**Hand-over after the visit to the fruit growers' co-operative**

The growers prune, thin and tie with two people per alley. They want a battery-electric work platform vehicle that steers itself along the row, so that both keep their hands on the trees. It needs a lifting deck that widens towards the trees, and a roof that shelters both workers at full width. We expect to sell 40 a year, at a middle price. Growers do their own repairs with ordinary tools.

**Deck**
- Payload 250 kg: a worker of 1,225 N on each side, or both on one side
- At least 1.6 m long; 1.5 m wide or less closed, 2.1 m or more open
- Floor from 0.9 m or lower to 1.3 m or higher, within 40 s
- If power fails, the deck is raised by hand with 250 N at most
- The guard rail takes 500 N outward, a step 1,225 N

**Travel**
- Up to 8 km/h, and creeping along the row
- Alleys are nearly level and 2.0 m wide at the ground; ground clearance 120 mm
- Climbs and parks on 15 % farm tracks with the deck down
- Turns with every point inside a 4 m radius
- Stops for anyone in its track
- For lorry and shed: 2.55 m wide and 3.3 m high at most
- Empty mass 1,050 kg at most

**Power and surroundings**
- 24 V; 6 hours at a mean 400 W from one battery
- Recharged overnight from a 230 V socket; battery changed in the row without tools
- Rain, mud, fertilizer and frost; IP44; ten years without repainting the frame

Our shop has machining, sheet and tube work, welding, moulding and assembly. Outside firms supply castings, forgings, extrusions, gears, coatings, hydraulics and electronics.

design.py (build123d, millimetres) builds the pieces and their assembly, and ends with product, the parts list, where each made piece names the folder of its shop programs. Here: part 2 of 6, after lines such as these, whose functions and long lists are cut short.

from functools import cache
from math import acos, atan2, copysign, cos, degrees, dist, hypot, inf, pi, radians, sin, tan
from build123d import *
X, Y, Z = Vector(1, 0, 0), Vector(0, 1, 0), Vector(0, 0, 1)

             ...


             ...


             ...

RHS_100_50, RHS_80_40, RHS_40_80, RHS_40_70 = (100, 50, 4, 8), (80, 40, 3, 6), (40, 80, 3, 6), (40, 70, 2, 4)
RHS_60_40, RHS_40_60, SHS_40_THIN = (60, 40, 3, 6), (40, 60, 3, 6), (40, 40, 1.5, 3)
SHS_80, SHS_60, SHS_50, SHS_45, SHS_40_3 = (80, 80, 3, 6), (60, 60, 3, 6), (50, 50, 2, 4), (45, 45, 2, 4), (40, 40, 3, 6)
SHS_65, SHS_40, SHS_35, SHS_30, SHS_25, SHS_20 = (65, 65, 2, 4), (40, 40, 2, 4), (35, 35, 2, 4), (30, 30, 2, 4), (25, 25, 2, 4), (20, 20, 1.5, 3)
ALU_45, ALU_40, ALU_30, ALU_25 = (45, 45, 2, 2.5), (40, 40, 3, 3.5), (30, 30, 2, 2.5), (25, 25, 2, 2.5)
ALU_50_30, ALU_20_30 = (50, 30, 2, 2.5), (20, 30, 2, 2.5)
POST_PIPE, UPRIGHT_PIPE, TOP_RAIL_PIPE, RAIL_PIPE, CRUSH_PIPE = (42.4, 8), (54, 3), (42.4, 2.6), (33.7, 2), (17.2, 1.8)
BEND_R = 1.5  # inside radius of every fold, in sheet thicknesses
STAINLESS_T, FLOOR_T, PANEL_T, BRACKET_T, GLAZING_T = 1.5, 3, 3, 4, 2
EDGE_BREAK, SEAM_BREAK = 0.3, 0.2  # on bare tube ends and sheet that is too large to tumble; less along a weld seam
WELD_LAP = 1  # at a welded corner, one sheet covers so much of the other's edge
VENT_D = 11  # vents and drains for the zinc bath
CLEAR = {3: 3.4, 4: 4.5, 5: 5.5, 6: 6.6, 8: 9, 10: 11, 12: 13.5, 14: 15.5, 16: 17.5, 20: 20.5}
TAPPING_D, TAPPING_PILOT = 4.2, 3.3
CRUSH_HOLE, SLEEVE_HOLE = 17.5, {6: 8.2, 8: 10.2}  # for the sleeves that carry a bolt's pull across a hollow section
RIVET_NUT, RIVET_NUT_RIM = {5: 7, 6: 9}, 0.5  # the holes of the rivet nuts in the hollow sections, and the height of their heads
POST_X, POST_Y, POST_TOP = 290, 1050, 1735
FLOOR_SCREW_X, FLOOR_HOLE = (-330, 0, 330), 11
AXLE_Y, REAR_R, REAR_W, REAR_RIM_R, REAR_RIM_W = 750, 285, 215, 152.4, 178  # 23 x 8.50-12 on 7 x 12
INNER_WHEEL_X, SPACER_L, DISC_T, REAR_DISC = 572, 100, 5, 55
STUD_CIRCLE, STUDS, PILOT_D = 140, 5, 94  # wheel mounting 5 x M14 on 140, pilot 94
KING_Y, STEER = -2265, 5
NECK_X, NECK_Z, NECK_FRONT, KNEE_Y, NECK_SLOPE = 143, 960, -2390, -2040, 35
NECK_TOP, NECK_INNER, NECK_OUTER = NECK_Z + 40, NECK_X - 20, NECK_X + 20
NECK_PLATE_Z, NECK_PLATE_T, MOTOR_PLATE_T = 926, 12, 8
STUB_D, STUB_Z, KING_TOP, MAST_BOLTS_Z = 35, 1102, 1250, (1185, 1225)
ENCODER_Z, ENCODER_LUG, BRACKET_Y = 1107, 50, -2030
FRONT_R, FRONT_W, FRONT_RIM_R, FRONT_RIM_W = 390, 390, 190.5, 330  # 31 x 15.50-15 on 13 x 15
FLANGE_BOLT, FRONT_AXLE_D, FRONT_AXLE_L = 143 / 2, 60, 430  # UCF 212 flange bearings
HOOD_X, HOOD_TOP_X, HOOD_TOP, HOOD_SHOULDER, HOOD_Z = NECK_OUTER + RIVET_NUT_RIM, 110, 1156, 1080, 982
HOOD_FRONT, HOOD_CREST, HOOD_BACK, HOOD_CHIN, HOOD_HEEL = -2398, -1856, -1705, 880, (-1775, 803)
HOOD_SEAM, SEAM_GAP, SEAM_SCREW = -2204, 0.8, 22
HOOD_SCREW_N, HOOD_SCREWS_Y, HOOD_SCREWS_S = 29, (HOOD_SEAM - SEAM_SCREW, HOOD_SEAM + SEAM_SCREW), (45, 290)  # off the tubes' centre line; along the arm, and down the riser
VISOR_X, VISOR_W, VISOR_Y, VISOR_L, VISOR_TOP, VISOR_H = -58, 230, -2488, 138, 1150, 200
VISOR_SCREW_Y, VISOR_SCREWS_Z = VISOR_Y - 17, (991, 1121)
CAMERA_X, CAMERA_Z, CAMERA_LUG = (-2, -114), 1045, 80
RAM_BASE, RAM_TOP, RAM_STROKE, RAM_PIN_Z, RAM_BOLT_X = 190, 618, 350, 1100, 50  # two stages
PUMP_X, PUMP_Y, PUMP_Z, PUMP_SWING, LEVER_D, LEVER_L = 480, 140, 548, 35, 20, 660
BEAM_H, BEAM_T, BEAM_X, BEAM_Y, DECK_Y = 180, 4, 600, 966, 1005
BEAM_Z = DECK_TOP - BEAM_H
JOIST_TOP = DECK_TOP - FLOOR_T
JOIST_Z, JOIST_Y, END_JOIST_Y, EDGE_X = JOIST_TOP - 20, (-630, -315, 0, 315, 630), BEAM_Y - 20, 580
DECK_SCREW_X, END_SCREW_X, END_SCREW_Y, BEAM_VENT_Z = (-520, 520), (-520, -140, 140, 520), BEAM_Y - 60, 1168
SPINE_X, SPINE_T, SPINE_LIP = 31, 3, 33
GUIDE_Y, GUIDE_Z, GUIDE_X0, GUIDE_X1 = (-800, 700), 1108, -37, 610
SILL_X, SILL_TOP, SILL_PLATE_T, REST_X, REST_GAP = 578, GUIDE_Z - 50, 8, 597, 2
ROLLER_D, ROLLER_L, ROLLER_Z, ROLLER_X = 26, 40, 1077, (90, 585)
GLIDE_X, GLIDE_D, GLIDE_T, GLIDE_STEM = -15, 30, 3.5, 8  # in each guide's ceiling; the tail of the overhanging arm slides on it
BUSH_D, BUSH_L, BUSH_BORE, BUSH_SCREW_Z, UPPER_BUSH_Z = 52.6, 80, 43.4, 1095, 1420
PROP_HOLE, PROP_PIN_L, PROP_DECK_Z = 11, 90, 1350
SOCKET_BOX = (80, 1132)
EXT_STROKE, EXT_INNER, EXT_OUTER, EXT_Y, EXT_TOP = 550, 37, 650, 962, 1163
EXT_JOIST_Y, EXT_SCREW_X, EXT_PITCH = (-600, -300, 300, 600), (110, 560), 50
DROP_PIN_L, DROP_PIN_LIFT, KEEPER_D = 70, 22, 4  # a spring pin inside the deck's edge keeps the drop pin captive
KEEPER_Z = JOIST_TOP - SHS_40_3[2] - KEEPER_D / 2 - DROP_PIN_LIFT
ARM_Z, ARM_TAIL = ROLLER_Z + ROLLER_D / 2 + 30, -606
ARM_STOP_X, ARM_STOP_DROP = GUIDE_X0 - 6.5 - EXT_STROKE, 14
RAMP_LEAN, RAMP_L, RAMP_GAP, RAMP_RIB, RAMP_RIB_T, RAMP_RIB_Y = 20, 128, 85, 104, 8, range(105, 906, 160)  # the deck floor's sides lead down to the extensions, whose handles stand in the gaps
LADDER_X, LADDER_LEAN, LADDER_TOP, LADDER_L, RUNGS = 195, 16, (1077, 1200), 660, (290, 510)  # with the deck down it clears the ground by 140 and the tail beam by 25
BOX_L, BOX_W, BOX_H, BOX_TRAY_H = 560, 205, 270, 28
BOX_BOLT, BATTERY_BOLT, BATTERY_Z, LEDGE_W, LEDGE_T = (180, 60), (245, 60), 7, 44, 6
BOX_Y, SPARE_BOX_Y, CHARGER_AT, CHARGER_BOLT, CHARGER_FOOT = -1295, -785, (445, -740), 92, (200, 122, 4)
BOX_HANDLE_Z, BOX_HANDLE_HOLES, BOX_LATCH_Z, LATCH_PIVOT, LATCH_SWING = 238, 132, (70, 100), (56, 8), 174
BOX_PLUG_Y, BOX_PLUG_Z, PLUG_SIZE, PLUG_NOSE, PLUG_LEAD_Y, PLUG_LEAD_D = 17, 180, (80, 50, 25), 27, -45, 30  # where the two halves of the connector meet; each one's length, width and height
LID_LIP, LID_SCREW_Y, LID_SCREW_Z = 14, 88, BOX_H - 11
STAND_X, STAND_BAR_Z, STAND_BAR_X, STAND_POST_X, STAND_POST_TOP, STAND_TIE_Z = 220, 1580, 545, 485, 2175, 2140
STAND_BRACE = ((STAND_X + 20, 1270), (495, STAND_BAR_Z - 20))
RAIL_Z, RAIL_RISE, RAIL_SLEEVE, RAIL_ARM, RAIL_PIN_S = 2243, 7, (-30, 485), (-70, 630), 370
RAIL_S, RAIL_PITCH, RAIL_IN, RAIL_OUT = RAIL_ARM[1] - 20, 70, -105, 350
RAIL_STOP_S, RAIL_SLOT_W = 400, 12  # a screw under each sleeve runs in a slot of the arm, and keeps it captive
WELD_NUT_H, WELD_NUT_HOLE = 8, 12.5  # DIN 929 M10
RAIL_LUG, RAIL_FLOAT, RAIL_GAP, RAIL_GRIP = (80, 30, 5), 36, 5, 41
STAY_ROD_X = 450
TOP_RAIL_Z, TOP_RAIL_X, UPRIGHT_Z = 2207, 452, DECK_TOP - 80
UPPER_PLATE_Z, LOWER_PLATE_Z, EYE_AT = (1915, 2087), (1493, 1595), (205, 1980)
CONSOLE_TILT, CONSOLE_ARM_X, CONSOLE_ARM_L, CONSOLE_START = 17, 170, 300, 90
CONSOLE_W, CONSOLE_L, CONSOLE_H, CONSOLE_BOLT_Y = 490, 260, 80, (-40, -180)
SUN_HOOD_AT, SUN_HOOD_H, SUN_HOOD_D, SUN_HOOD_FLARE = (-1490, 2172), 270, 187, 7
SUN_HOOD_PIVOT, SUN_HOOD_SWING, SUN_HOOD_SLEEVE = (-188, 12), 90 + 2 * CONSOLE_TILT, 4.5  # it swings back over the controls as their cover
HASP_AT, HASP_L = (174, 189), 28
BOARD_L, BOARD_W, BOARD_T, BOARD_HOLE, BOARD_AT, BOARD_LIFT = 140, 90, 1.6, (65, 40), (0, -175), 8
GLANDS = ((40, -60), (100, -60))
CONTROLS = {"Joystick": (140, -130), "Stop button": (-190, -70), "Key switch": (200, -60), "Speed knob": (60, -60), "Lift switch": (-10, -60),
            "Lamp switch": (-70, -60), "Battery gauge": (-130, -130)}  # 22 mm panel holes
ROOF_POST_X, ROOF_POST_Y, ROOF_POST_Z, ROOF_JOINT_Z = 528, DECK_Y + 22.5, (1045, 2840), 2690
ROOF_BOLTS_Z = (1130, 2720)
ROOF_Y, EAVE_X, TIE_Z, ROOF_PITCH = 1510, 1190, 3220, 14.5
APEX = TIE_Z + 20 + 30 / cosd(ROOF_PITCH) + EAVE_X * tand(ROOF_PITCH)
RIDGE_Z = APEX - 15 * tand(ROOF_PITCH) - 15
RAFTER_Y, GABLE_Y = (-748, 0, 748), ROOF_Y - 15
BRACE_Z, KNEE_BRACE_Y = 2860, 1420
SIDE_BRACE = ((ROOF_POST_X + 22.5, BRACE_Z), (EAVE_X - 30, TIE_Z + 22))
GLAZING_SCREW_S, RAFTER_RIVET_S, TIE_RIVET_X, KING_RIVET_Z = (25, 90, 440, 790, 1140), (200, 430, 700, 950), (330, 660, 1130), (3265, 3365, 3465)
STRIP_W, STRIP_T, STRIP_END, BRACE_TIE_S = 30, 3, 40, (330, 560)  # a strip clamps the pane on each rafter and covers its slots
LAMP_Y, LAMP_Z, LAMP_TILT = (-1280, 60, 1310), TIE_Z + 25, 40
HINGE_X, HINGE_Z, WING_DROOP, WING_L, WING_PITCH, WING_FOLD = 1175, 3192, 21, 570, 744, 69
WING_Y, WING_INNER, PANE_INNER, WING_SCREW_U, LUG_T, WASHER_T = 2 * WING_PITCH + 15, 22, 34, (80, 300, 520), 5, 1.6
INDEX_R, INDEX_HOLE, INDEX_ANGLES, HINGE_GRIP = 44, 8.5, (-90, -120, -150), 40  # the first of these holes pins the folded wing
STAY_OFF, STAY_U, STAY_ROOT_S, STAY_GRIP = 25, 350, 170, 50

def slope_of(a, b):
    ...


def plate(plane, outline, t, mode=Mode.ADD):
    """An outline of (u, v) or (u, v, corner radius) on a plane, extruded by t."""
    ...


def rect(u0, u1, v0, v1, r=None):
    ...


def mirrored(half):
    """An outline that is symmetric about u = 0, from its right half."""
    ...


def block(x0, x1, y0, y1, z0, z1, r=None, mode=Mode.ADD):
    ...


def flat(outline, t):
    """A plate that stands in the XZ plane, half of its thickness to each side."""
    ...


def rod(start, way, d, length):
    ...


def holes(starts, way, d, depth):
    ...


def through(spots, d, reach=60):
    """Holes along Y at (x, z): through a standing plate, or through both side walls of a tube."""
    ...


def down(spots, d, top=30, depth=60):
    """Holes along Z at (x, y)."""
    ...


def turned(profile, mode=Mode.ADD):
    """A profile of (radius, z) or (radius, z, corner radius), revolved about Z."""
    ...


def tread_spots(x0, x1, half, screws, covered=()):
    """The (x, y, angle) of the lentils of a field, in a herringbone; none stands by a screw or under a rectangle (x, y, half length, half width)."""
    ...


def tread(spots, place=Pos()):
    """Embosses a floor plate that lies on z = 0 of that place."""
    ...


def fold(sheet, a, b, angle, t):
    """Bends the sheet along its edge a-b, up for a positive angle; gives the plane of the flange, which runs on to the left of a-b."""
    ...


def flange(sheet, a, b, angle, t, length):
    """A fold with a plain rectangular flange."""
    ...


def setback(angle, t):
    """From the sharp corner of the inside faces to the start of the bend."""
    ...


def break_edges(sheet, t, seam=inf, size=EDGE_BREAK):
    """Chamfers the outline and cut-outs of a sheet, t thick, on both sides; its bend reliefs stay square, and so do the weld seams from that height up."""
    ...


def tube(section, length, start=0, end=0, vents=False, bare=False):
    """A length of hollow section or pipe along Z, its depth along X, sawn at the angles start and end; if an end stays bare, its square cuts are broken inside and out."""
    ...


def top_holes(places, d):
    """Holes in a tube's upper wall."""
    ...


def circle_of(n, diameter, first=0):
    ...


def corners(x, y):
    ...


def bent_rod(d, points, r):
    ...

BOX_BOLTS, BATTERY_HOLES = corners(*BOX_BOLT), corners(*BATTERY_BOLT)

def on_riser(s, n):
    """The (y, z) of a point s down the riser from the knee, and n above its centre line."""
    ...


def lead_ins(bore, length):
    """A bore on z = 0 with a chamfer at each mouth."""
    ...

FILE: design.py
FRONT_AXLE_PROFILE = [(0, 0), (FRONT_AXLE_D / 2 - 1, 0), (FRONT_AXLE_D / 2 - 0.01, 1), (FRONT_AXLE_D / 2 - 0.01, FRONT_AXLE_L - 1), (FRONT_AXLE_D / 2 - 1, FRONT_AXLE_L), (0, FRONT_AXLE_L)]
HUB_T, HUB_L = 16, 28
HUB_OUTSIDE = [(87, 0), (88, 1), (88, HUB_T - 1), (87, HUB_T), (PILOT_D / 2 - 0.1, HUB_T), (PILOT_D / 2 - 0.1, HUB_L - 1), (PILOT_D / 2 - 1, HUB_L)]
HUB_INSIDE = lead_ins(FRONT_AXLE_D + 0.2, HUB_L)
SPACER_OUTSIDE = [(87, 0), (88, 1), (88, SPACER_L - 1), (87, SPACER_L), (PILOT_D / 2 - 0.1, SPACER_L), (PILOT_D / 2 - 0.1, SPACER_L + 7), (PILOT_D / 2 - 1, SPACER_L + 8)]
SPACER_INSIDE = [(PILOT_D / 2 + 1, 0), (PILOT_D / 2, 1), (PILOT_D / 2, 14), (40, 14), (40, SPACER_L + 8)]


@cache
def make_front_axle():
    with BuildPart() as part:
        turned(FRONT_AXLE_PROFILE)
    return part.part


@cache
def make_front_hub():
    with BuildPart() as part:
        turned(HUB_OUTSIDE + HUB_INSIDE[::-1])
        down(circle_of(STUDS, STUD_CIRCLE), 14)
    return part.part


@cache
def make_wheel_spacer():
    with BuildPart() as part:
        turned(SPACER_OUTSIDE + SPACER_INSIDE[::-1])
        down(circle_of(STUDS, STUD_CIRCLE), CLEAR[14], SPACER_L, SPACER_L)
    return part.part


def rim(seat, width, disc):
    """A drop-centre rim about Z, with its disc's lower face at z = disc."""
    b = width / 2
    outside = [(seat - 18, b - 45), (seat, b - 32), (seat, b), (seat + 17, b), (seat + 17, b + 12)]
    inside = [(seat + 14, b + 12), (seat + 14, b + 3), (seat - 3, b + 3), (seat - 3, b - 31), (seat - 21, b - 44)]
    with BuildPart() as part:
        turned([*[(r, -z) for r, z in (outside + inside)[::-1]], *outside, *inside])
        turned([(PILOT_D / 2, disc), (98, disc), (seat - 20, disc - 25), (seat - 20, disc - 19), (100, disc + DISC_T), (PILOT_D / 2, disc + DISC_T)])
        down(circle_of(STUDS, STUD_CIRCLE), CLEAR[14], disc + 10, 20)
    return part.part


def tyre(radius, width, seat, rim_width, lugs, depth, sweep_angle, shoulder):
    """A chevron tyre about Z; the lugs trail from the centre to the shoulders, which lie lower by that share of the carcass's height."""
    w, b, crown = width / 2, rim_width / 2, radius - depth
    tall = crown - seat
    drop = shoulder * tall
    outer = [(seat + 17, b), (seat + 0.3 * tall, w - 9), (crown - drop - 0.22 * tall, w - 3), (crown - drop, w - 12), (crown - 0.3 * drop, 0.62 * w)]
    inner = [(seat + 20, b - 14), (crown - drop - 0.24 * tall, w - 13), (crown - drop - 9, w - 24), (crown - 0.3 * drop - 12, 0.58 * w)]
    across = lambda half, top: [*half, (top, 0), *[(r, -z) for r, z in half[::-1]]]
    # Each row: share of the sweep, the root's and the top's (radius, z), and the thickness
    rows = [(0, (crown - 6, -0.04 * w), (radius, -0.04 * w), 1), (0.45, (crown - 9, 0.35 * w), (radius - 3, 0.35 * w), 0.85),
            (0.78, (crown - 0.4 * drop - 5, 0.68 * w), (radius - 0.35 * drop, 0.72 * w), 0.75), (1, (crown - drop - 0.1 * tall, w - 11), (radius - drop, w), 0.7)]
    sections = []
    for share, root, top, thick in rows:
        way = Rot(0, 0, share * sweep_angle)
        spots = [(root, -1.5), (root, 1.5), (top, 0.8), (top, -0.8)]
        sections.append(way * Wire.make_polygon([(r, side * thick * depth * 0.8, z) for (r, z), side in spots]))
    lug = Solid.make_loft(sections)
    with BuildPart() as part:
        with BuildSketch(Plane.XZ):
            with BuildLine():
                Spline(*across(outer, crown))
                Spline(*across(inner, crown - 12))
                for side in (1, -1):
                    Polyline(*[(r, side * z) for r, z in (outer[0], (seat, b), (seat, b - 16), inner[0])])
            make_face()
        revolve(axis=Axis.Z)
        add([row.rotate(Axis.Z, (k + side / 2) * 360 / lugs) for side, row in enumerate((lug, lug.mirror(Plane.XY))) for k in range(lugs)], clean=False)
    return part.part


@cache
def make_front_rim():
    return rim(FRONT_RIM_R, FRONT_RIM_W, -DISC_T / 2)


@cache
def make_rear_rim():
    return rim(REAR_RIM_R, REAR_RIM_W, REAR_DISC)


@cache
def make_front_tyre():
    return tyre(FRONT_R, FRONT_W, FRONT_RIM_R, FRONT_RIM_W, 19, 26, 30, 0.3)


@cache
def make_rear_tyre():
    return tyre(REAR_R, REAR_W, REAR_RIM_R, REAR_RIM_W, 17, 19, 23, 0.2)


# ======================================================================== Nose hood; its sizes are those of the inside faces
CHAMFER_ANGLE = slope_of((HOOD_TOP_X, HOOD_SHOULDER), (HOOD_X, HOOD_TOP))
CHAMFER_L = hypot(HOOD_X - HOOD_TOP_X, HOOD_TOP - HOOD_SHOULDER)
HOOD_KNEE = HOOD_HEEL[0] - (HOOD_Z - HOOD_HEEL[1]) / tand(NECK_SLOPE)
FACET = [(HOOD_TOP_X, HOOD_CREST, HOOD_TOP), (HOOD_X, HOOD_CREST, HOOD_SHOULDER), (HOOD_X, HOOD_BACK, HOOD_Z)]


HOOD_SCREWS = [*[(y, NECK_Z + HOOD_SCREW_N) for y in HOOD_SCREWS_Y], *[on_riser(s, HOOD_SCREW_N) for s in HOOD_SCREWS_S]]
CHAMFER_MIDDLE, CHAMFER_NORMAL = ((HOOD_TOP_X + HOOD_X) / 2, (HOOD_TOP + HOOD_SHOULDER) / 2), (sind(CHAMFER_ANGLE), cosd(CHAMFER_ANGLE))


def hood_shell(y0, y1, skirt_line, screws):
    """The hood from y0 to y1, its sides carried down to that line of (y, z); the origin is under the top, on the kingpin's axis."""
    t, length = STAINLESS_T, y1 - y0
    upper, lower = setback(CHAMFER_ANGLE, t), setback(90 - CHAMFER_ANGLE, t)
    top, front, back = HOOD_TOP_X - upper, y0 - KING_Y, y1 - KING_Y
    side = [(y0, HOOD_SHOULDER - lower), (y1, HOOD_SHOULDER - lower), *skirt_line, (y0, HOOD_Z)]
    block(-top, top, front, back, 0, t)
    for a, b, start, way in (((top, back), (top, front), y1, -1), ((-top, front), (-top, back), y0, 1)):
        slant = flange(Plane.XY, a, b, -CHAMFER_ANGLE, t, CHAMFER_L - upper - lower)
        wall = fold(slant, (0, CHAMFER_L - upper - lower), (length, CHAMFER_L - upper - lower), CHAMFER_ANGLE - 90, t)
        plate(wall, [(way * (y - start), HOOD_SHOULDER - lower - z) for y, z in side], t)
    holes([(-200, y - KING_Y, z - HOOD_TOP) for y, z in screws], X, CLEAR[5], 400)


@cache
def make_hood():
    with BuildPart() as part:
        hood_shell(HOOD_FRONT, HOOD_SEAM - SEAM_GAP, [(HOOD_SEAM - SEAM_GAP, HOOD_Z)], HOOD_SCREWS[:1])
        down([(0, 0)], STUB_D + 9, 5, 10)
        for side in (1, -1):
            out = Vector(side * CHAMFER_NORMAL[0], 0, CHAMFER_NORMAL[1])
            holes([Vector(side * CHAMFER_MIDDLE[0], HOOD_SEAM - SEAM_SCREW - KING_Y, CHAMFER_MIDDLE[1] - HOOD_TOP) - out], out, CLEAR[5], 5)
    return part.part


@cache
def make_hood_tail():
    with BuildPart() as part:
        hood_shell(HOOD_SEAM, HOOD_CREST, [(HOOD_BACK, HOOD_Z), (HOOD_BACK, HOOD_CHIN), HOOD_HEEL, (HOOD_KNEE, HOOD_Z)], HOOD_SCREWS[1:])
    return part.part


@cache
def make_hood_strap():  # under the seam, which crosses it at the origin
    with BuildPart() as part:
        block(-SEAM_SCREW - 14, 30, -30, 30, -PANEL_T, 0, 5)
        down([(-SEAM_SCREW, 0)], 5)
    return part.part


@cache
def make_hood_front():
    with BuildPart() as part:
        flat(mirrored([(HOOD_X + WELD_LAP, HOOD_Z - HOOD_TOP), (HOOD_X + WELD_LAP, HOOD_SHOULDER - HOOD_TOP), (HOOD_TOP_X, WELD_LAP)]), PANEL_T)
    return part.part


@cache
def make_hood_baffle():  # with a slot for the encoder's lead
    foot, slot = NECK_TOP + MOTOR_PLATE_T + 2 - HOOD_TOP, ENCODER_Z + 22 - HOOD_TOP
    with BuildPart() as part:
        flat(mirrored([(5, slot, 4), (5, foot), (HOOD_X, foot), (HOOD_X, HOOD_SHOULDER - HOOD_TOP, 3), (HOOD_TOP_X, 0, 3)]), STAINLESS_T)
    return part.part


@cache
def make_hood_back():  # the origin is the middle of its top edge
    t, chin = STAINLESS_T, 75
    fall, run = -slope_of((HOOD_CREST, HOOD_TOP), (HOOD_BACK, HOOD_Z)), dist((HOOD_CREST, HOOD_TOP), (HOOD_BACK, HOOD_Z))
    tuck = 90 - slope_of(HOOD_HEEL, (HOOD_BACK, HOOD_CHIN))
    first, second = setback(90 - fall, t), setback(tuck, t)
    sheet = Plane((0, 0, 0), x_dir=X, z_dir=(0, sind(fall), cosd(fall)))
    wide, high = HOOD_X - 0.5, HOOD_Z - HOOD_CHIN - first - second
    with BuildPart() as part:
        plate(sheet, mirrored([(HOOD_TOP_X, 0), (wide, run - first)]), t)
        wall = flange(sheet, (-wide, run - first), (wide, run - first), fall - 90, t, high)
        flange(wall, (0, high), (2 * wide, high), -tuck, t, chin)
    return part.part


def facet_plane():
    a, b, c = map(Vector, FACET)
    return Plane(a, x_dir=b - a, z_dir=(b - a).cross(c - a))


@cache
def make_hood_facet():
    with BuildPart() as part:
        flat([tuple(facet_plane().to_local_coords(Vector(p)))[:2] for p in FACET], STAINLESS_T)
    return part.part


@cache
def make_visor():  # the origin is under the top, at the back
    t = STAINLESS_T
    top = VISOR_W / 2 - setback(90, t)
    cheek = [(0, 0), (VISOR_L, 0), (VISOR_L, 16, 3), (50, 16, 38), (50, VISOR_H - 24, 6), (0, VISOR_H - 24)]  # short enough to pass the brake's ram
    with BuildPart() as part:
        block(-top, top, -VISOR_L, 0, 0, t)
        plate(fold(Plane.XY, (top, 0), (top, -VISOR_L), -90, t), cheek, t)
        plate(fold(Plane.XY, (-top, -VISOR_L), (-top, 0), -90, t), [(VISOR_L - u, *rest) for u, *rest in cheek], t)
        holes([(-VISOR_W, VISOR_SCREW_Y - VISOR_Y, z - VISOR_TOP) for z in VISOR_SCREWS_Z], X, CLEAR[5], 2 * VISOR_W)
    return part.part


CAMERA_SCREWS = [(x, CAMERA_Z + z) for x in CAMERA_X for z in (-CAMERA_LUG, CAMERA_LUG)]


@cache
def make_camera_plate():  # the origin is on its back, level with the visor's top; its flanges point forward
    t = PANEL_T
    x, top, low = VISOR_W / 2 - (1 + BEND_R) * t, -3, -VISOR_H
    with BuildPart() as part:
        plate(Plane.XZ, rect(-x, x, low, top), t)
        flange(Plane.XZ, (x, top), (x, low), 90, t, 20)
        flange(Plane.XZ, (-x, low), (-x, top), 90, t, 20)
        through([(u - VISOR_X, z - VISOR_TOP) for u, z in CAMERA_SCREWS], CLEAR[5])
        holes([(-VISOR_W, VISOR_SCREW_Y - VISOR_Y, z - VISOR_TOP) for z in VISOR_SCREWS_Z], X, 5, 2 * VISOR_W)
    return part.part


@cache
def make_camera_arm():
    with BuildPart() as part:
        tube(SHS_50, HOOD_FRONT - PANEL_T - VISOR_Y)
        holes([(0, 0, 44)], -X, 6.6, 30)
    return part.part


# ======================================================================== Battery box
@cache
def make_box_tray():
    t = STAINLESS_T
    x, y = BOX_L / 2, BOX_W / 2
    with BuildPart() as part:
        block(-x, x, -y, y, 0, t)
        for a, b in (((1 - x, y), (x - 1, y)), ((x - 1, -y), (1 - x, -y)), ((x, y - 1), (x, 1 - y)), ((-x, 1 - y), (-x, y - 1))):
            flange(Plane.XY, a, b, 90, t, BOX_TRAY_H - (1 + BEND_R) * t)
        down(BOX_BOLTS, CLEAR[6])
        for side in (1, -1):
            block(side * x, side * (x + 10), -9, 9, 16, 20, mode=Mode.SUBTRACT)
    return part.part


BOX_HANDLE_SCREWS, BOX_LATCH_SCREWS = [(side * BOX_HANDLE_HOLES / 2, BOX_HANDLE_Z) for side in (-1, 1)], [(0, z) for z in BOX_LATCH_Z]
BOX_PLUG_SCREWS = [(BOX_PLUG_Y - PLUG_NOSE - 10, BOX_PLUG_Z + z) for z in (-14, 14)]
LID_SCREWS = [(side * LID_SCREW_Y, LID_SCREW_Z) for side in (-1, 1)]


def box_wall(plug):
    """One long side and one end of the box."""
    t, top = STAINLESS_T, BOX_H - 4
    corner = BOX_L / 2 - (1 + BEND_R) * t
    sheet = Plane.XZ.offset(BOX_W / 2 - t)
    with BuildPart() as part:
        plate(sheet, rect(t - WELD_LAP - BOX_L / 2, corner, t, top), t)
        flange(sheet, (corner, top), (corner, t), -90, t, BOX_W - (2 + BEND_R) * t)
        holes([(BOX_L / 2 - 5, y, z) for y, z in BOX_HANDLE_SCREWS + BOX_PLUG_SCREWS * plug], X, CLEAR[5], 10)
        holes([(BOX_L / 2 - 5, y, z) for y, z in BOX_LATCH_SCREWS + LID_SCREWS], X, TAPPING_PILOT, 10)
        if plug:
            holes([(BOX_L / 2 - 5, PLUG_LEAD_Y, BOX_PLUG_Z)], X, PLUG_LEAD_D, 10)
    return part.part


@cache
def make_box_plug_wall():
    return box_wall(True)


@cache
def make_box_wall():
    return box_wall(False)


@cache
def make_box_lid():  # screwed on last, once the battery's leads are on; the origin is on its underside
    t = STAINLESS_T
    x, y = BOX_L / 2 - BEND_R * t, BOX_W / 2 + 0.5 - BEND_R * t
    with BuildPart() as part:
        block(-x, x, -y, y, 0, t)
        for a, b in (((1 - x, y), (x - 1, y)), ((x - 1, -y), (1 - x, -y)), ((x, y - 1), (x, 1 - y)), ((-x, 1 - y), (-x, y - 1))):
            flange(Plane.XY, a, b, -90, t, LID_LIP)
        holes([(-BOX_L, v, z - BOX_H + t) for v, z in LID_SCREWS], X, CLEAR[4], 2 * BOX_L)
    return part.part


@cache
def make_box_ledge():  # the battery hangs under two of these, so that the handles lift it with its box
    x, y = BOX_L / 2 - STAINLESS_T, BOX_W / 2 - STAINLESS_T
    with BuildPart() as part:
        block(x - LEDGE_W, x, -y, y, 0, LEDGE_T, 4)
        down(BATTERY_HOLES[:2], 6)
    return part.part


@cache
def make_pump_lever():
    with BuildPart() as part:
        rod((0, 0, 0), Z, LEVER_D, LEVER_L)
        through([(0, 30)], CLEAR[6])
    return part.part


# ======================================================================== Deck
SOCKET_SCREWS = [(SOCKET_BOX[0] + x, SOCKET_BOX[1]) for x in (-38, 38)]


@cache
def make_end_beam():  # the origin is the middle of the web's back; the flanges point to -Y, with a tongue for each guide sleeve
    bend = (1 + BEND_R) * BEAM_T
    web, lip, tongue = BEAM_H / 2 - bend, DECK_Y - BEAM_Y - bend, POST_Y - 30 - BEAM_Y - bend
    edge = mirrored([(POST_X - 36, lip), (POST_X - 26, tongue), (POST_X + 26, tongue), (POST_X + 36, lip), (BEAM_X, lip), (BEAM_X, 0)])
    with BuildPart() as part:
        plate(Plane.XZ, rect(-BEAM_X, BEAM_X, -web, web), BEAM_T)
        for side in (1, -1):
            plate(fold(Plane.XZ, (-side * BEAM_X, side * web), (side * BEAM_X, side * web), 90, BEAM_T), [(BEAM_X + u, v) for u, v in edge], BEAM_T)
        through([(x, z - BEAM_Z - BEAM_H / 2) for x, z in SOCKET_SCREWS], 4)
        through([(0, BEAM_VENT_Z - BEAM_Z - BEAM_H / 2)], VENT_D)
    return part.part


@cache
def make_beam_rib():
    high, deep = BEAM_H / 2 - BEAM_T, DECK_Y - BEAM_Y - BEAM_T
    with BuildPart() as part:
        flat([(0, 10 - high), (10, -high), (deep, -high), (deep, high), (10, high), (0, high - 10)], BEAM_T)
    return part.part


@cache
def make_spine():  # the origin is on the web's inner face, at the ram's pin
    bend = (1 + BEND_R) * SPINE_T
    low, high = BEAM_Z + bend - RAM_PIN_Z, JOIST_Z - 20 - bend - RAM_PIN_Z
    with BuildPart() as part:
        plate(Plane.YZ, rect(-BEAM_Y, BEAM_Y, low, high), SPINE_T)
        flange(Plane.YZ, (-BEAM_Y, high), (BEAM_Y, high), 90, SPINE_T, SPINE_LIP - bend)
        flange(Plane.YZ, (BEAM_Y, low), (-BEAM_Y, low), 90, SPINE_T, SPINE_LIP - bend)
        for y in (side * y for y in GUIDE_Y for side in (1, -1)):
            plate(Plane.YZ, rect(y - 25.2, y + 25.2, GUIDE_Z - RAM_PIN_Z - 50, GUIDE_Z - RAM_PIN_Z + 50.4, 8), SPINE_T, Mode.SUBTRACT)
        holes([(0, 0, 0)], X, CLEAR[20], SPINE_T)
    return part.part


@cache
def make_arm_guide():
    with BuildPart() as part:
        tube(RHS_100_50, GUIDE_X1 - GUIDE_X0, bare=True)
        through([(ROLLER_Z - GUIDE_Z, x - GUIDE_X0) for x in ROLLER_X], 12.1)
        top_holes([GLIDE_X - GUIDE_X0], GLIDE_STEM)
    return part.part


ROLLER_OUTSIDE = [(ROLLER_D / 2 - 1, 0), (ROLLER_D / 2, 1), (ROLLER_D / 2, ROLLER_L - 1), (ROLLER_D / 2 - 1, ROLLER_L)]
ROLLER_INSIDE = lead_ins(12.2, ROLLER_L)
BUSH_OUTSIDE = [(BUSH_D / 2 - 1, 0), (BUSH_D / 2, 1), (BUSH_D / 2, BUSH_L - 1), (BUSH_D / 2 - 1, BUSH_L)]
BUSH_INSIDE = [(BUSH_BORE / 2 + 1, 0), (BUSH_BORE / 2, 1), (BUSH_BORE / 2, BUSH_L - 1), (BUSH_BORE / 2 + 1, BUSH_L)]


@cache
def make_roller():
    with BuildPart() as part:
        turned(ROLLER_OUTSIDE + ROLLER_INSIDE[::-1])
    return part.part


@cache
def make_guide_bush():
    with BuildPart() as part:
        turned(BUSH_OUTSIDE + BUSH_INSIDE[::-1])
        top_holes([BUSH_L / 2], 10.2)
    return part.part


@cache
def make_guide_sleeve():
    with BuildPart() as part:
        tube(SHS_60, BEAM_H, bare=True)
        top_holes([BUSH_SCREW_Z - BEAM_Z], CLEAR[10])
    return part.part


@cache
def make_rear_guide_sleeve():  # its part above the deck carries the upper bush
    with BuildPart() as part:
        tube(SHS_60, UPPER_BUSH_Z + BUSH_L / 2 - BEAM_Z, bare=True)
        top_holes([z - BEAM_Z for z in (BUSH_SCREW_Z, UPPER_BUSH_Z)], CLEAR[10])
        holes([(-40, 0, PROP_DECK_Z - BEAM_Z)], X, PROP_HOLE, 80)
    return part.part


BUSH_SCREW_PATH, BUSH_SCREW_R, BUSH_SCREW_THREAD = [(0, 0, 0), (0, 0, 60), (48, 0, 60)], 16, 25


@cache
def make_bush_screw():  # M10, with its end bent to a handle
    with BuildPart() as part:
        bent_rod(10, BUSH_SCREW_PATH, BUSH_SCREW_R)
    return part.part


@cache
def make_deck_sill():
    with BuildPart() as part:
        tube(RHS_40_60, 2 * (BEAM_Y - SILL_PLATE_T), vents=True)
    return part.part


@cache
def make_sill_plate():  # it hangs a sill's end from the end beam; the origin is on the sill's top
    with BuildPart() as part:
        flat(rect(-34, 34, -RHS_40_60[0] - 4, 27, 6), SILL_PLATE_T)
    return part.part


@cache
def make_joist_rest():  # a loaded joist of the extension comes down on it
    with BuildPart() as part:
        flat(mirrored([(25, 0), (25, EXT_TOP - SHS_40[0] - REST_GAP - SILL_TOP, 3)]), SILL_PLATE_T)
    return part.part


@cache
def make_deck_edge():
    with BuildPart() as part:
        tube(SHS_40_3, 2 * BEAM_Y, vents=True)
        holes([(-30, 0, BEAM_Y)], X, 13, 60)
        through([(KEEPER_Z - JOIST_Z, BEAM_Y)], KEEPER_D + 2)
    return part.part


@cache
def make_deck_joist():
    with BuildPart() as part:
        tube(SHS_40, 2 * (EDGE_X - 20), vents=True)
        top_holes([EDGE_X - 20 + x for x in DECK_SCREW_X], TAPPING_PILOT)
    return part.part


@cache
def make_end_joist():  # the stands are welded on its outer half, and the floor lies on the inner one
    with BuildPart() as part:
        tube(RHS_40_80, 2 * (EDGE_X - 20), vents=True)
        holes([(0, END_JOIST_Y - 20 - END_SCREW_Y, EDGE_X - 20 + x) for x in END_SCREW_X], X, RIVET_NUT[6], 30)
    return part.part


DECK_SCREWS = [(x, y) for x in DECK_SCREW_X for y in JOIST_Y]
END_SCREWS = [(x, side * END_SCREW_Y) for x in END_SCREW_X for side in (1, -1)]
SPARE_BOLTS = [(x, SPARE_BOX_Y + y) for x, y in BOX_BOLTS]
CHARGER_BOLTS = [(CHARGER_AT[0] + x, CHARGER_AT[1]) for x in (-CHARGER_BOLT, CHARGER_BOLT)]
DECK_TREAD = tread_spots(-525, 525, END_SCREW_Y, DECK_SCREWS + END_SCREWS, [(0, SPARE_BOX_Y, BOX_L / 2 + 4, BOX_W / 2 + 4), (*CHARGER_AT, CHARGER_FOOT[0] / 2, CHARGER_FOOT[1] / 2)])
RAMP_TREAD = tread_spots(35, 105, END_SCREW_Y, [], [(0, 0, RAMP_L, RAMP_GAP + 5)])  # x runs down the ramp


@cache
def make_deck_floor(finished=True):
    x, y = EDGE_X + 18, END_JOIST_Y - 22
    outline = [(0, 0), (2 * y, 0), (2 * y, RAMP_L, 5), (y + RAMP_GAP, RAMP_L, 5), (y + RAMP_GAP, 20, 5), (y - RAMP_GAP, 20, 5), (y - RAMP_GAP, RAMP_L, 5), (0, RAMP_L, 5)]
    ramps = []
    with BuildPart() as part:
        block(-x, x, -y, y, 0, FLOOR_T)
        for side in (1, -1):
            ramps.append(fold(Plane.XY, (side * x, side * y), (side * x, -side * y), -RAMP_LEAN, FLOOR_T))
            plate(ramps[-1], outline, FLOOR_T)
        down(DECK_SCREWS, CLEAR[4])
        down(END_SCREWS, FLOOR_HOLE)
        down(SPARE_BOLTS + CHARGER_BOLTS, CLEAR[6])
        down([(EDGE_X, 0), (-EDGE_X, 0)], 13)
        if finished:
            break_edges(part, FLOOR_T)
            tread(DECK_TREAD)
            for ramp in ramps:
                tread(RAMP_TREAD, ramp.location * Pos(y, 0, 0) * Rot(0, 0, 90))
    return part.part


@cache
def make_ramp_rib():  # it carries a ramp of the deck floor; the origin is on the deck edge's outer face, level with its top
    fall = RAMP_RIB * tand(RAMP_LEAN)
    with BuildPart() as part:
        flat([(0, -1), (0, -34), (RAMP_RIB, -fall - 5), (RAMP_RIB, -fall - 1)], RAMP_RIB_T)
    return part.part


@cache
def make_post_socket():
    with BuildPart() as part:
        tube(SHS_45, BEAM_H, bare=True)
        holes([(-30, 0, ROOF_BOLTS_Z[0] - BEAM_Z)], X, SLEEVE_HOLE[8], 60)
    return part.part


@cache
def make_ladder_stile():
    with BuildPart() as part:
        tube(SHS_25, LADDER_L, bare=True)
    return part.part


@cache
def make_ladder_rung():
    with BuildPart() as part:
        tube(SHS_25, 2 * LADDER_X - 25, vents=True)
    return part.part


@cache
def make_ladder_bracket():  # the origin is on the rear beam's web
    top, reach = LADDER_TOP[1] - BEAM_Z - BEAM_H / 2, LADDER_TOP[0] - BEAM_Y - BEAM_T + 6
    with BuildPart() as part:
        flat([(0, -top), (reach + 2 * top * tand(LADDER_LEAN), -top, 5), (reach, top, 5), (0, top)], BEAM_T)
    return part.part


# ======================================================================== Extensions (sizes as pushed right in)
EXT_SPAN = EXT_OUTER - 40 - EXT_INNER
EXT_PIN_X = [EDGE_X - s for s in range(0, EXT_STROKE, EXT_PITCH)]
EXT_SCREWS = [(x, y) for x in EXT_SCREW_X for y in (20 - EXT_Y, *EXT_JOIST_Y, EXT_Y - 20)]
EXT_TREAD = tread_spots(85, 575, END_SCREW_Y, EXT_SCREWS)


@cache
def make_extension_edge():
    with BuildPart() as part:
        tube(RHS_40_70, 2 * EXT_Y - 40, -45, 45, vents=True)
        mitres = part.faces().filter_by(GeomType.PLANE).sort_by(Axis.Z)
        fillet([edge for face in (mitres[0], mitres[-1]) for edge in face.outer_wire().edges()], SEAM_BREAK)
        top_holes([EXT_Y - 20 + 65], VENT_D)
    return part.part


@cache
def make_extension_end():
    with BuildPart() as part:
        tube(RHS_40_70, EXT_SPAN + 20, 0, 45, bare=True)
        through([(0, x - EXT_INNER) for x in EXT_SCREW_X], TAPPING_PILOT)
    return part.part


@cache
def make_extension_joist():
    with BuildPart() as part:
        tube(SHS_40, EXT_SPAN, bare=True)
        holes([(0, 0, EXT_SPAN - 22)], -X, VENT_D, 30)
        top_holes([x - EXT_INNER for x in EXT_SCREW_X], TAPPING_PILOT)
    return part.part


@cache
def make_pin_joist():
    with BuildPart() as part:
        tube(SHS_40, EXT_SPAN, bare=True)
        top_holes([x - EXT_INNER for x in EXT_PIN_X], 13)
    return part.part


@cache
def make_extension_arm():
    length = EXT_OUTER - 40 - ARM_TAIL
    with BuildPart() as part:
        tube(RHS_60_40, length, bare=True)
        holes([(0, 0, length - 8 - VENT_D)], X, VENT_D, 40)
        through([(-ARM_STOP_DROP, ARM_STOP_X - ARM_TAIL)], SLEEVE_HOLE[8])
    return part.part


@cache
def make_extension_floor(finished=True):
    with BuildPart() as part:
        block(EXT_INNER, EXT_OUTER - 26, 4 - EXT_Y, EXT_Y - 4, 0, FLOOR_T)
        down(EXT_SCREWS, CLEAR[4])
        down([(x, 0) for x in EXT_PIN_X], 13)
        if finished:
            break_edges(part, FLOOR_T)
            tread(EXT_TREAD)
    return part.part

# ======================================================================== Guard rails and front frame
def under_sleeve(x):
    """Height of a rail sleeve's underside."""
    return RAIL_Z + (x - STAND_X) * tand(RAIL_RISE) - 20 / cosd(RAIL_RISE)


@cache
def make_stand_upright():
    with BuildPart() as part:
        tube(SHS_40, under_sleeve(STAND_X) - JOIST_TOP, 0, RAIL_RISE)
        through([(0, z - JOIST_TOP) for z in (JOIST_TOP + 22, STAND_TIE_Z - 35, STAND_TIE_Z + 10)], VENT_D)
    return part.part


@cache
def make_stand_bar():
    length = STAND_BAR_X - STAND_X - 20
    with BuildPart() as part:
        tube(SHS_40, length, bare=True)
        through([(0, 18), (0, length - 25)], VENT_D)
    return part.part


@cache
def make_stand_brace():
    rise = slope_of(*STAND_BRACE)
    with BuildPart() as part:
        tube(SHS_35, dist(*STAND_BRACE), rise, rise - 90, vents=True)
    return part.part


@cache
def make_stand_post():
    with BuildPart() as part:
        tube(SHS_40, STAND_POST_TOP - STAND_BAR_Z - 20, bare=True)
        through([(0, 20), (0, 130)], VENT_D)
    return part.part


@cache
def make_stand_tie():
    with BuildPart() as part:
        tube(SHS_25, STAND_POST_X - STAND_X - 40, vents=True)
    return part.part


SLEEVE_STRUT_D = 10


@cache
def make_sleeve_strut():
    high = under_sleeve(STAY_ROD_X) - STAND_TIE_Z - 12.5
    with BuildPart() as part:
        rod((0, 0, 0), Z, SLEEVE_STRUT_D, high + 5)
        split(bisect_by=Plane((0, 0, high), z_dir=(sind(RAIL_RISE), 0, -cosd(RAIL_RISE))))
    return part.part


@cache
def make_rail_sleeve():  # thin-walled and free of its inner weld bead, so that the galvanized arm has 1.7 of play
    with BuildPart() as part:
        tube(SHS_40_THIN, RAIL_SLEEVE[1] - RAIL_SLEEVE[0], bare=True)
        through([(0, RAIL_PIN_S - RAIL_SLEEVE[0])], 10.5)
        holes([(0, 0, RAIL_STOP_S - RAIL_SLEEVE[0])], -X, WELD_NUT_HOLE, 30)
    return part.part


# The slot's middle along the arm and its length, which the M10 screw's shank ends
RAIL_SLOT_AT, RAIL_SLOT_L = RAIL_STOP_S - (RAIL_IN + RAIL_OUT) / 2 - RAIL_ARM[0], RAIL_OUT - RAIL_IN + 10


@cache
def make_rail_arm():
    with BuildPart() as part:
        tube(SHS_35, RAIL_ARM[1] - RAIL_ARM[0], bare=True)
        through([(0, RAIL_PIN_S - RAIL_ARM[0] - s) for s in (RAIL_IN, *range(-RAIL_PITCH, RAIL_OUT + 1, RAIL_PITCH))], 10.5)
        through([(0, RAIL_S - RAIL_ARM[0])], VENT_D)
        holes([(-20, 0, RAIL_S - RAIL_ARM[0])], X, SLEEVE_HOLE[8], 40)
        with BuildSketch(Plane.YZ), Locations((0, RAIL_SLOT_AT)):
            SlotOverall(RAIL_SLOT_L, RAIL_SLOT_W, rotation=90)
        extrude(amount=-20, mode=Mode.SUBTRACT)
    return part.part


@cache
def make_side_rail():
    with BuildPart() as part:
        tube(RAIL_PIPE, 2 * (END_JOIST_Y - RAIL_GAP) - SHS_35[0], bare=True)
    return part.part


def rail_lug(shift):
    """It lies on an arm and on the rail's end, which is toward +X; the origin is the pivot, which can shift outward so far."""
    reach, wide, t = RAIL_LUG
    with BuildPart() as part:
        block(-wide / 2 - shift, reach, -wide / 2, wide / 2, 0, t, 10)
        with BuildSketch(), Locations((-shift / 2, 0)):
            SlotCenterToCenter(shift, 10.5) if shift else Circle(10.5 / 2)
        extrude(amount=t, mode=Mode.SUBTRACT)
    return part.part


@cache
def make_front_rail_lug():
    return rail_lug(0)


@cache
def make_rear_rail_lug():
    return rail_lug(RAIL_FLOAT)


@cache
def make_front_upright():
    with BuildPart() as part:
        tube(UPRIGHT_PIPE, TOP_RAIL_Z - 6 - UPRIGHT_Z)
        through([(0, TOP_RAIL_Z - UPRIGHT_Z)], TOP_RAIL_PIPE[0])
        holes([(0, 0, TOP_RAIL_Z - UPRIGHT_Z - 45)], -X, VENT_D, 30)
        through([(0, PROP_DECK_Z - UPRIGHT_Z)], PROP_HOLE)
    return part.part


@cache
def make_top_rail():
    with BuildPart() as part:
        tube(TOP_RAIL_PIPE, 2 * TOP_RAIL_X)
    return part.part


PLATE_X = POST_X - UPRIGHT_PIPE[0] / 2
EYE_SCREWS = [(EYE_AT[0], EYE_AT[1] + z) for z in (-16, 16)]


@cache
def make_upper_plate():
    with BuildPart() as part:
        flat(rect(-PLATE_X, PLATE_X, 0, UPPER_PLATE_Z[1] - UPPER_PLATE_Z[0]), PANEL_T)
        through([(x, z - UPPER_PLATE_Z[0]) for x, z in EYE_SCREWS], CLEAR[5])
    return part.part


@cache
def make_lower_plate():
    with BuildPart() as part:
        flat(rect(-PLATE_X, PLATE_X, 0, LOWER_PLATE_Z[1] - LOWER_PLATE_Z[0]), PANEL_T)
    return part.part


@cache
def make_sensor_shroud():
    with BuildPart() as part:
        tube(SHS_65, 65, bare=True)
        holes([(0, 0, 22)], -X, VENT_D, 40)
    return part.part


# ======================================================================== Console
@cache
def make_console_arm():  # coped for the top rail, whose axis is the origin
    with BuildPart() as part:
        tube(SHS_30, CONSOLE_ARM_L)
        through([(0, 0)], TOP_RAIL_PIPE[0])
        holes([(-20, 0, CONSOLE_START - y) for y in CONSOLE_BOLT_Y], X, SLEEVE_HOLE[6], 40)
    return part.part


CONSOLE_BOLTS = [(side * CONSOLE_ARM_X, y) for side in (1, -1) for y in CONSOLE_BOLT_Y]
BOARD_POSTS = [(BOARD_AT[0] + x, BOARD_AT[1] + y) for x, y in corners(*BOARD_HOLE)]
PANEL_SCREW_X, PANEL_SCREW_Z = (-180, 180), CONSOLE_H - 14


@cache
def make_console_box():  # its walls lap at the corners, whose feet drain it; the origin is the middle of its lower rear edge
    t, seam = STAINLESS_T, 0.5
    bend = (1 + BEND_R) * t
    x, y0, y1 = CONSOLE_W / 2 - bend, bend - CONSOLE_L, -bend
    with BuildPart() as part:
        block(-x, x, y0, y1, 0, t)
        for a, b in (((1 - x, y1), (x - 1, y1)), ((x - 1, y0), (1 - x, y0))):
            ear = bend + 1 - t - seam
            plate(fold(Plane.XY, a, b, 90, t), rect(-ear, dist(a, b) + ear, 0, CONSOLE_H - bend - 3), t)
        for a, b in (((x, y1 - 1), (x, y0 + 1)), ((-x, y0 + 1), (-x, y1 - 1))):
            ear, high = bend + 1 - seam, CONSOLE_H - bend
            plate(fold(Plane.XY, a, b, 90, t), [(-ear, 0), (dist(a, b) + ear, 0), (dist(a, b) + ear, high, 3), (-ear, high, 3)], t)
        down(CONSOLE_BOLTS, CLEAR[6], 5, 10)
        down(BOARD_POSTS, 4.2, 5, 10)
        down(GLANDS, 20.5, 5, 10)
        holes([(x, 5, PANEL_SCREW_Z) for x in PANEL_SCREW_X], -Y, TAPPING_PILOT, CONSOLE_L + 10)
        holes([(-CONSOLE_W, *SUN_HOOD_PIVOT)], X, CLEAR[6], 2 * CONSOLE_W)
    return part.part


@cache
def make_console_panel():
    t, x = STAINLESS_T, CONSOLE_W / 2
    y0, y1 = BEND_R * t - CONSOLE_L, -BEND_R * t
    with BuildPart() as part:
        block(-x, x, y0, y1, 0, t)
        flange(Plane.XY, (-x, y1), (x, y1), -90, t, 22)
        flange(Plane.XY, (x, y0), (-x, y0), -90, t, 22)
        down(CONTROLS.values(), 22.3, 5, 10)
        holes([(x, 5, PANEL_SCREW_Z - CONSOLE_H) for x in PANEL_SCREW_X], -Y, CLEAR[4], CONSOLE_L + 10)
    return part.part


CONSOLE = Pos(0, -POST_Y, TOP_RAIL_Z) * Rot(-CONSOLE_TILT, 0, 0) * Pos(0, -CONSOLE_START, SHS_30[0] / 2)
SUN_HOOD = Pos(0, *SUN_HOOD_AT) * Rot(CONSOLE_TILT, 0, 0)
SUN_HOOD_X = CONSOLE_W / 2 + WASHER_T
_, PIVOT_U, PIVOT_V = (SUN_HOOD.inverse() * CONSOLE * Pos(0, *SUN_HOOD_PIVOT)).position


@cache
def make_sun_hood():  # the origin is the inside of its lower front edge
    t, x = STAINLESS_T, SUN_HOOD_X
    low, high = setback(90, t), SUN_HOOD_H - setback(90 - SUN_HOOD_FLARE, t)
    # Two tongues stop it, open, under the console's arms
    rim, tip = SUN_HOOD_D - low, PIVOT_U + (PIVOT_V * cosd(2 * CONSOLE_TILT) - SHS_30[0] - SUN_HOOD_PIVOT[1]) / sind(2 * CONSOLE_TILT) - low
    edge = mirrored([(CONSOLE_ARM_X - 45, rim, 10), (CONSOLE_ARM_X - 20, tip, 5), (CONSOLE_ARM_X + 20, tip, 5), (CONSOLE_ARM_X + 45, rim, 10), (x, rim), (x, 0)])
    with BuildPart() as part:
        plate(Plane.XZ, rect(-x, x, low, high), t)
        flange(Plane.XZ, (-x, high), (x, high), SUN_HOOD_FLARE - 90, t, SUN_HOOD_D - 2)
        plate(fold(Plane.XZ, (x, low), (-x, low), -90, t), [(x + u, *rest) for u, *rest in edge], t)
    return part.part


@cache
def make_sun_hood_cheek():
    ear = [(PIVOT_U + 18, PIVOT_V - 14, 16), (PIVOT_U + 18, PIVOT_V + 16, 16)]
    with BuildPart() as part:
        flat([(-0.5, -0.5, 2), (SUN_HOOD_D, -0.5), (SUN_HOOD_D + 3, 43, 10), *ear, (HASP_AT[0], 131, 10), (HASP_AT[0], HASP_AT[1] + 14),
              (SUN_HOOD_D - 1, SUN_HOOD_H + SUN_HOOD_D * tand(SUN_HOOD_FLARE)), (-0.5, SUN_HOOD_H + 0.5, 2)], STAINLESS_T)
        through([(PIVOT_U, PIVOT_V)], SLEEVE_HOLE[6])
    return part.part


@cache
def make_hasp():  # the one on the sun hood shuts onto the one on the console, and a padlock goes through both
    with BuildPart() as part:
        plate(Plane.XY, [(0, -10), (HASP_L, -10, 8), (HASP_L, 10, 8), (0, 10)], PANEL_T)
        with BuildSketch(), Locations((HASP_L - 11, 0)):
            SlotOverall(13, 10)
        extrude(amount=PANEL_T, mode=Mode.SUBTRACT)
    return part.part


@cache
def make_control_board():
    with BuildPart() as part:
        block(-BOARD_L / 2, BOARD_L / 2, -BOARD_W / 2, BOARD_W / 2, 0, BOARD_T)
        down(corners(*BOARD_HOLE), 3.2)
    return part.part


# ======================================================================== Roof
@cache
def make_roof_post():
    with BuildPart() as part:
        tube(ALU_40, ROOF_POST_Z[1] - ROOF_POST_Z[0])
        holes([(-30, 0, ROOF_BOLTS_Z[0] - ROOF_POST_Z[0])], X, SLEEVE_HOLE[8], 60)
        through([(0, ROOF_BOLTS_Z[1] - ROOF_POST_Z[0])], SLEEVE_HOLE[8])
    return part.part


@cache
def make_roof_leg():
    with BuildPart() as part:
        tube(ALU_45, TIE_Z - ROOF_JOINT_Z, bare=True)
        through([(0, ROOF_BOLTS_Z[1] - ROOF_JOINT_Z)], SLEEVE_HOLE[8])
    return part.part


RIVET_HOLE = 4.1
TIE_RIVETS = [side * x for side in (1, -1) for x in TIE_RIVET_X]


@cache
def make_gable_tie():
    with BuildPart() as part:
        tube(ALU_20_30, 2 * EAVE_X, bare=True)
        holes([(0, 0, EAVE_X + x) for x in TIE_RIVETS], Y, RIVET_HOLE, 20)
    return part.part


@cache
def make_purlin():
    with BuildPart() as part:
        tube(ALU_30, 2 * (ROOF_Y - 30))
        holes([(0, 0, 20)], -X, 4.5, 20)
    return part.part


@cache
def make_ridge():
    with BuildPart() as part:
        tube(ALU_30, 2 * ROOF_Y)
    return part.part


@cache
def make_eave():
    with BuildPart() as part:
        tube(ALU_50_30, 2 * (ROOF_Y - 30))
        through([(0, ROOF_Y - 30 + y) for y in LAMP_Y], SLEEVE_HOLE[8])
    return part.part


@cache
def make_rafter():
    with BuildPart() as part:
        tube(ALU_30, (EAVE_X - 45) / cosd(ROOF_PITCH), -ROOF_PITCH, -ROOF_PITCH)
        top_holes(GLAZING_SCREW_S, TAPPING_PILOT)
    return part.part


@cache
def make_gable_rafter():
    with BuildPart() as part:
        tube(ALU_30, (EAVE_X - 15) / cosd(ROOF_PITCH), -ROOF_PITCH, -ROOF_PITCH)
        top_holes(GLAZING_SCREW_S, TAPPING_PILOT)
        through([(0, s) for s in RAFTER_RIVET_S], RIVET_HOLE)
    return part.part


@cache
def make_gable_post():
    with BuildPart() as part:
        tube(ALU_30, RIDGE_Z - 15 - TIE_Z - 20)
        top_holes([z - TIE_Z - 20 for z in KING_RIVET_Z], RIVET_HOLE)
    return part.part


@cache
def make_king_post():
    with BuildPart() as part:
        tube(ALU_30, RIDGE_Z - 15 - TIE_Z - 30)
        top_holes([20], 4.5)
    return part.part


DIAGONAL = ((15, RIDGE_Z - 40), (ROOF_Y - 30, TIE_Z + 50))
KNEE_BRACE = ((ROOF_POST_Y + 22.5, BRACE_Z), (KNEE_BRACE_Y, TIE_Z))


@cache
def make_roof_diagonal():
    with BuildPart() as part:
        tube(ALU_25, dist(*DIAGONAL), slope_of(*DIAGONAL), slope_of(*DIAGONAL))
        holes([(0, 0, dist(*DIAGONAL) - 200)], -X, 4.5, 20)
    return part.part


@cache
def make_knee_brace():
    with BuildPart() as part:
        tube(ALU_25, dist(*KNEE_BRACE), slope_of(*KNEE_BRACE), slope_of(*KNEE_BRACE) - 90)
        holes([(0, 0, 20)], -X, 4.5, 20)
    return part.part


@cache
def make_side_brace():
    with BuildPart() as part:
        tube(ALU_30, dist(*SIDE_BRACE), slope_of(*SIDE_BRACE), slope_of(*SIDE_BRACE))
        through([(0, STAY_ROOT_S)], SLEEVE_HOLE[6])
    return part.part


# A rafter's centre line begins at the ridge beam's side; the glazing lies 15 above it
RAFTER = Plane((15, 0, APEX - 15 * tand(ROOF_PITCH) - 15 / cosd(ROOF_PITCH)), x_dir=(sind(ROOF_PITCH), 0, cosd(ROOF_PITCH)), z_dir=(cosd(ROOF_PITCH), 0, -sind(ROOF_PITCH))).location
GLAZING_Y = (-GABLE_Y, *RAFTER_Y, GABLE_Y)
GABLE_RIVETS = ([(side * (p := (RAFTER * Pos(0, 0, s)).position).X, p.Z) for side in (1, -1) for s in RAFTER_RIVET_S]
                + [(x, TIE_Z + 10) for x in TIE_RIVETS] + [(0, z) for z in KING_RIVET_Z])


@cache
def make_gable():
    with BuildPart() as part:
        flat(mirrored([(EAVE_X, 0), (EAVE_X, 20 + 30 / cosd(ROOF_PITCH)), (0, APEX - TIE_Z)]), STAINLESS_T)
        through([(x, z - TIE_Z) for x, z in GABLE_RIVETS], RIVET_HOLE)
    return part.part


def glazing(u0, u1, half, screws):
    """A pane with slots that let it grow from its middle."""
    with BuildPart() as part:
        with BuildSketch():
            with Locations(((u0 + u1) / 2, 0)):
                Rectangle(u1 - u0, 2 * half)
            with Locations(*screws):
                SlotOverall(13, 5.5, rotation=90, mode=Mode.SUBTRACT)
        extrude(amount=GLAZING_T)
    return part.part


WING_RAFTER_Y = [k * WING_PITCH for k in range(-2, 3)]
ROOF_SCREWS = [(s, y) for s in GLAZING_SCREW_S for y in GLAZING_Y]
WING_SCREWS = [(u, y) for u in WING_SCREW_U for y in WING_RAFTER_Y]


@cache
def make_roof_pane():
    return glazing(-12, 1225, ROOF_Y, ROOF_SCREWS)


@cache
def make_wing_pane():
    return glazing(PANE_INNER, WING_L + 4, WING_Y, WING_SCREWS)


def glazing_strip(screws):
    with BuildPart() as part:
        block(screws[0] - STRIP_END, screws[-1] + STRIP_END, -STRIP_W / 2, STRIP_W / 2, 0, STRIP_T, 3)
        down([(u, 0) for u in screws], CLEAR[4])
    return part.part


@cache
def make_roof_strip():  # the ridge cap takes the first screw
    return glazing_strip(GLAZING_SCREW_S[1:])


@cache
def make_wing_strip():
    return glazing_strip(WING_SCREW_U)


@cache
def make_ridge_cap():  # it lies on the panes; the origin is the sharp corner of its underside
    t, back = STAINLESS_T, setback(2 * ROOF_PITCH, STAINLESS_T)
    sheet = Plane((0, 0, 0), x_dir=(cosd(ROOF_PITCH), 0, -sind(ROOF_PITCH)), z_dir=(sind(ROOF_PITCH), 0, cosd(ROOF_PITCH)))
    screw = GLAZING_SCREW_S[0] + 15 / cosd(ROOF_PITCH) + (15 + GLAZING_T) * tand(ROOF_PITCH)
    with BuildPart() as part:
        plate(sheet, rect(back, 60, -ROOF_Y, ROOF_Y), t)
        flange(sheet, (back, -ROOF_Y), (back, ROOF_Y), -2 * ROOF_PITCH, t, 60 - back)
        for side in (1, -1):
            up = Vector(side * sind(ROOF_PITCH), 0, cosd(ROOF_PITCH))
            holes([Vector(side * screw * cosd(ROOF_PITCH), y, -screw * sind(ROOF_PITCH)) - up for y in GLAZING_Y], up, CLEAR[5], 5)
    return part.part


@cache
def make_hinge_lug():  # its nose stops the open wing's spar
    top, nose = TIE_Z - HINGE_Z, [(u * cosd(WING_DROOP) + 15 * sind(WING_DROOP), 15 * cosd(WING_DROOP) - u * sind(WING_DROOP)) for u in (WING_INNER - 3, PANE_INNER - 1)]
    with BuildPart() as part:
        flat([(-14, top), (-14, -14, 12), (12, -14, 8), *nose, (nose[1][0], 14, 5), (14, top)], LUG_T)
        through([(0, 0)], SLEEVE_HOLE[6])
    return part.part


@cache
def make_hinge_quadrant():
    top = TIE_Z - HINGE_Z
    with BuildPart() as part:
        flat([(15, top), (-120, top), (-120, 0, 8), (-55, -18, 20), (-15, -72, 18), (17, -50, 20)], LUG_T)
        through([(0, 0)], SLEEVE_HOLE[6])
        through([(-105, 12), (-82, 8), (-59, 4), *[(INDEX_R * cosd(a), INDEX_R * sind(a)) for a in INDEX_ANGLES]], INDEX_HOLE)
    return part.part


@cache
def make_wing_rafter():
    with BuildPart() as part:
        tube(ALU_30, WING_L - 15, bare=True)
        through([(0, 15)], SLEEVE_HOLE[6])
        through([(0, 15 + INDEX_R)], INDEX_HOLE)
        top_holes([15 + u for u in WING_SCREW_U], TAPPING_PILOT)
    return part.part


@cache
def make_wing_edge():
    with BuildPart() as part:
        tube(ALU_30, 2 * WING_Y, bare=True)
    return part.part


@cache
def make_wing_spar():
    with BuildPart() as part:
        tube(ALU_30, WING_PITCH - 30)
        holes([(0, 0, 30)], -X, 4.5, 20)
    return part.part


@cache
def make_stay_rafter():
    with BuildPart() as part:
        tube(ALU_30, WING_L - WING_INNER - 60)
        through([(0, STAY_U - WING_INNER - 30)], SLEEVE_HOLE[6])
    return part.part


# ======================================================================== Standard parts; some carry their catalogue name as their label
HEX = {5: (8, 3.5, 4.7, 6.2), 6: (10, 4, 5.2, 7), 8: (13, 5.3, 6.8, 9.2), 10: (16, 6.4, 8.4, 11.4), 12: (18, 7.5, 10.8, 14.4), 14: (21, 8.8, 12.8, 17),
       16: (24, 10, 14.8, 19.6), 20: (30, 12.5, 18, 24)}  # across flats, head, nut, nut with its insert
CAP = {3: (5.5, 2.5), 4: (7, 3), 5: (8.5, 4), 6: (10, 5), 8: (13, 6), 10: (16, 8)}  # head, key
BUTTON = {5: (9.5, 2.75, 3), 6: (10.5, 3.3, 4)}
WASHER = {8: (8.4, 16, 1.6), 12: (13, 24, 2.5), 16: (17, 30, 3)}
LARGE_WASHER_T = 5


def labelled(builder, name):
    builder.part.label = name
    return builder.part


def hexagon(across_flats, z0, z1, mode=Mode.ADD):
    plate(Plane.XY.offset(z0), circle_of(6, across_flats / cosd(30)), z1 - z0, mode)


def shank(d, length):
    turned([(0, 0), (d / 2, 0), (d / 2, 0.6 - length), (d / 2 - 0.6, -length), (0, -length)])


@cache
def make_hex_bolt(d, length):
    with BuildPart() as part:
        hexagon(HEX[d][0], 0, HEX[d][1])
        shank(d, length)
    return labelled(part, f"ISO4017 M{d}x{length}")


@cache
def make_cap_screw(d, length):
    with BuildPart() as part:
        rod((0, 0, 0), Z, CAP[d][0], d)
        shank(d, length)
        hexagon(CAP[d][1], 0.45 * d, d, Mode.SUBTRACT)
    return labelled(part, f"ISO4762 M{d}x{length}")
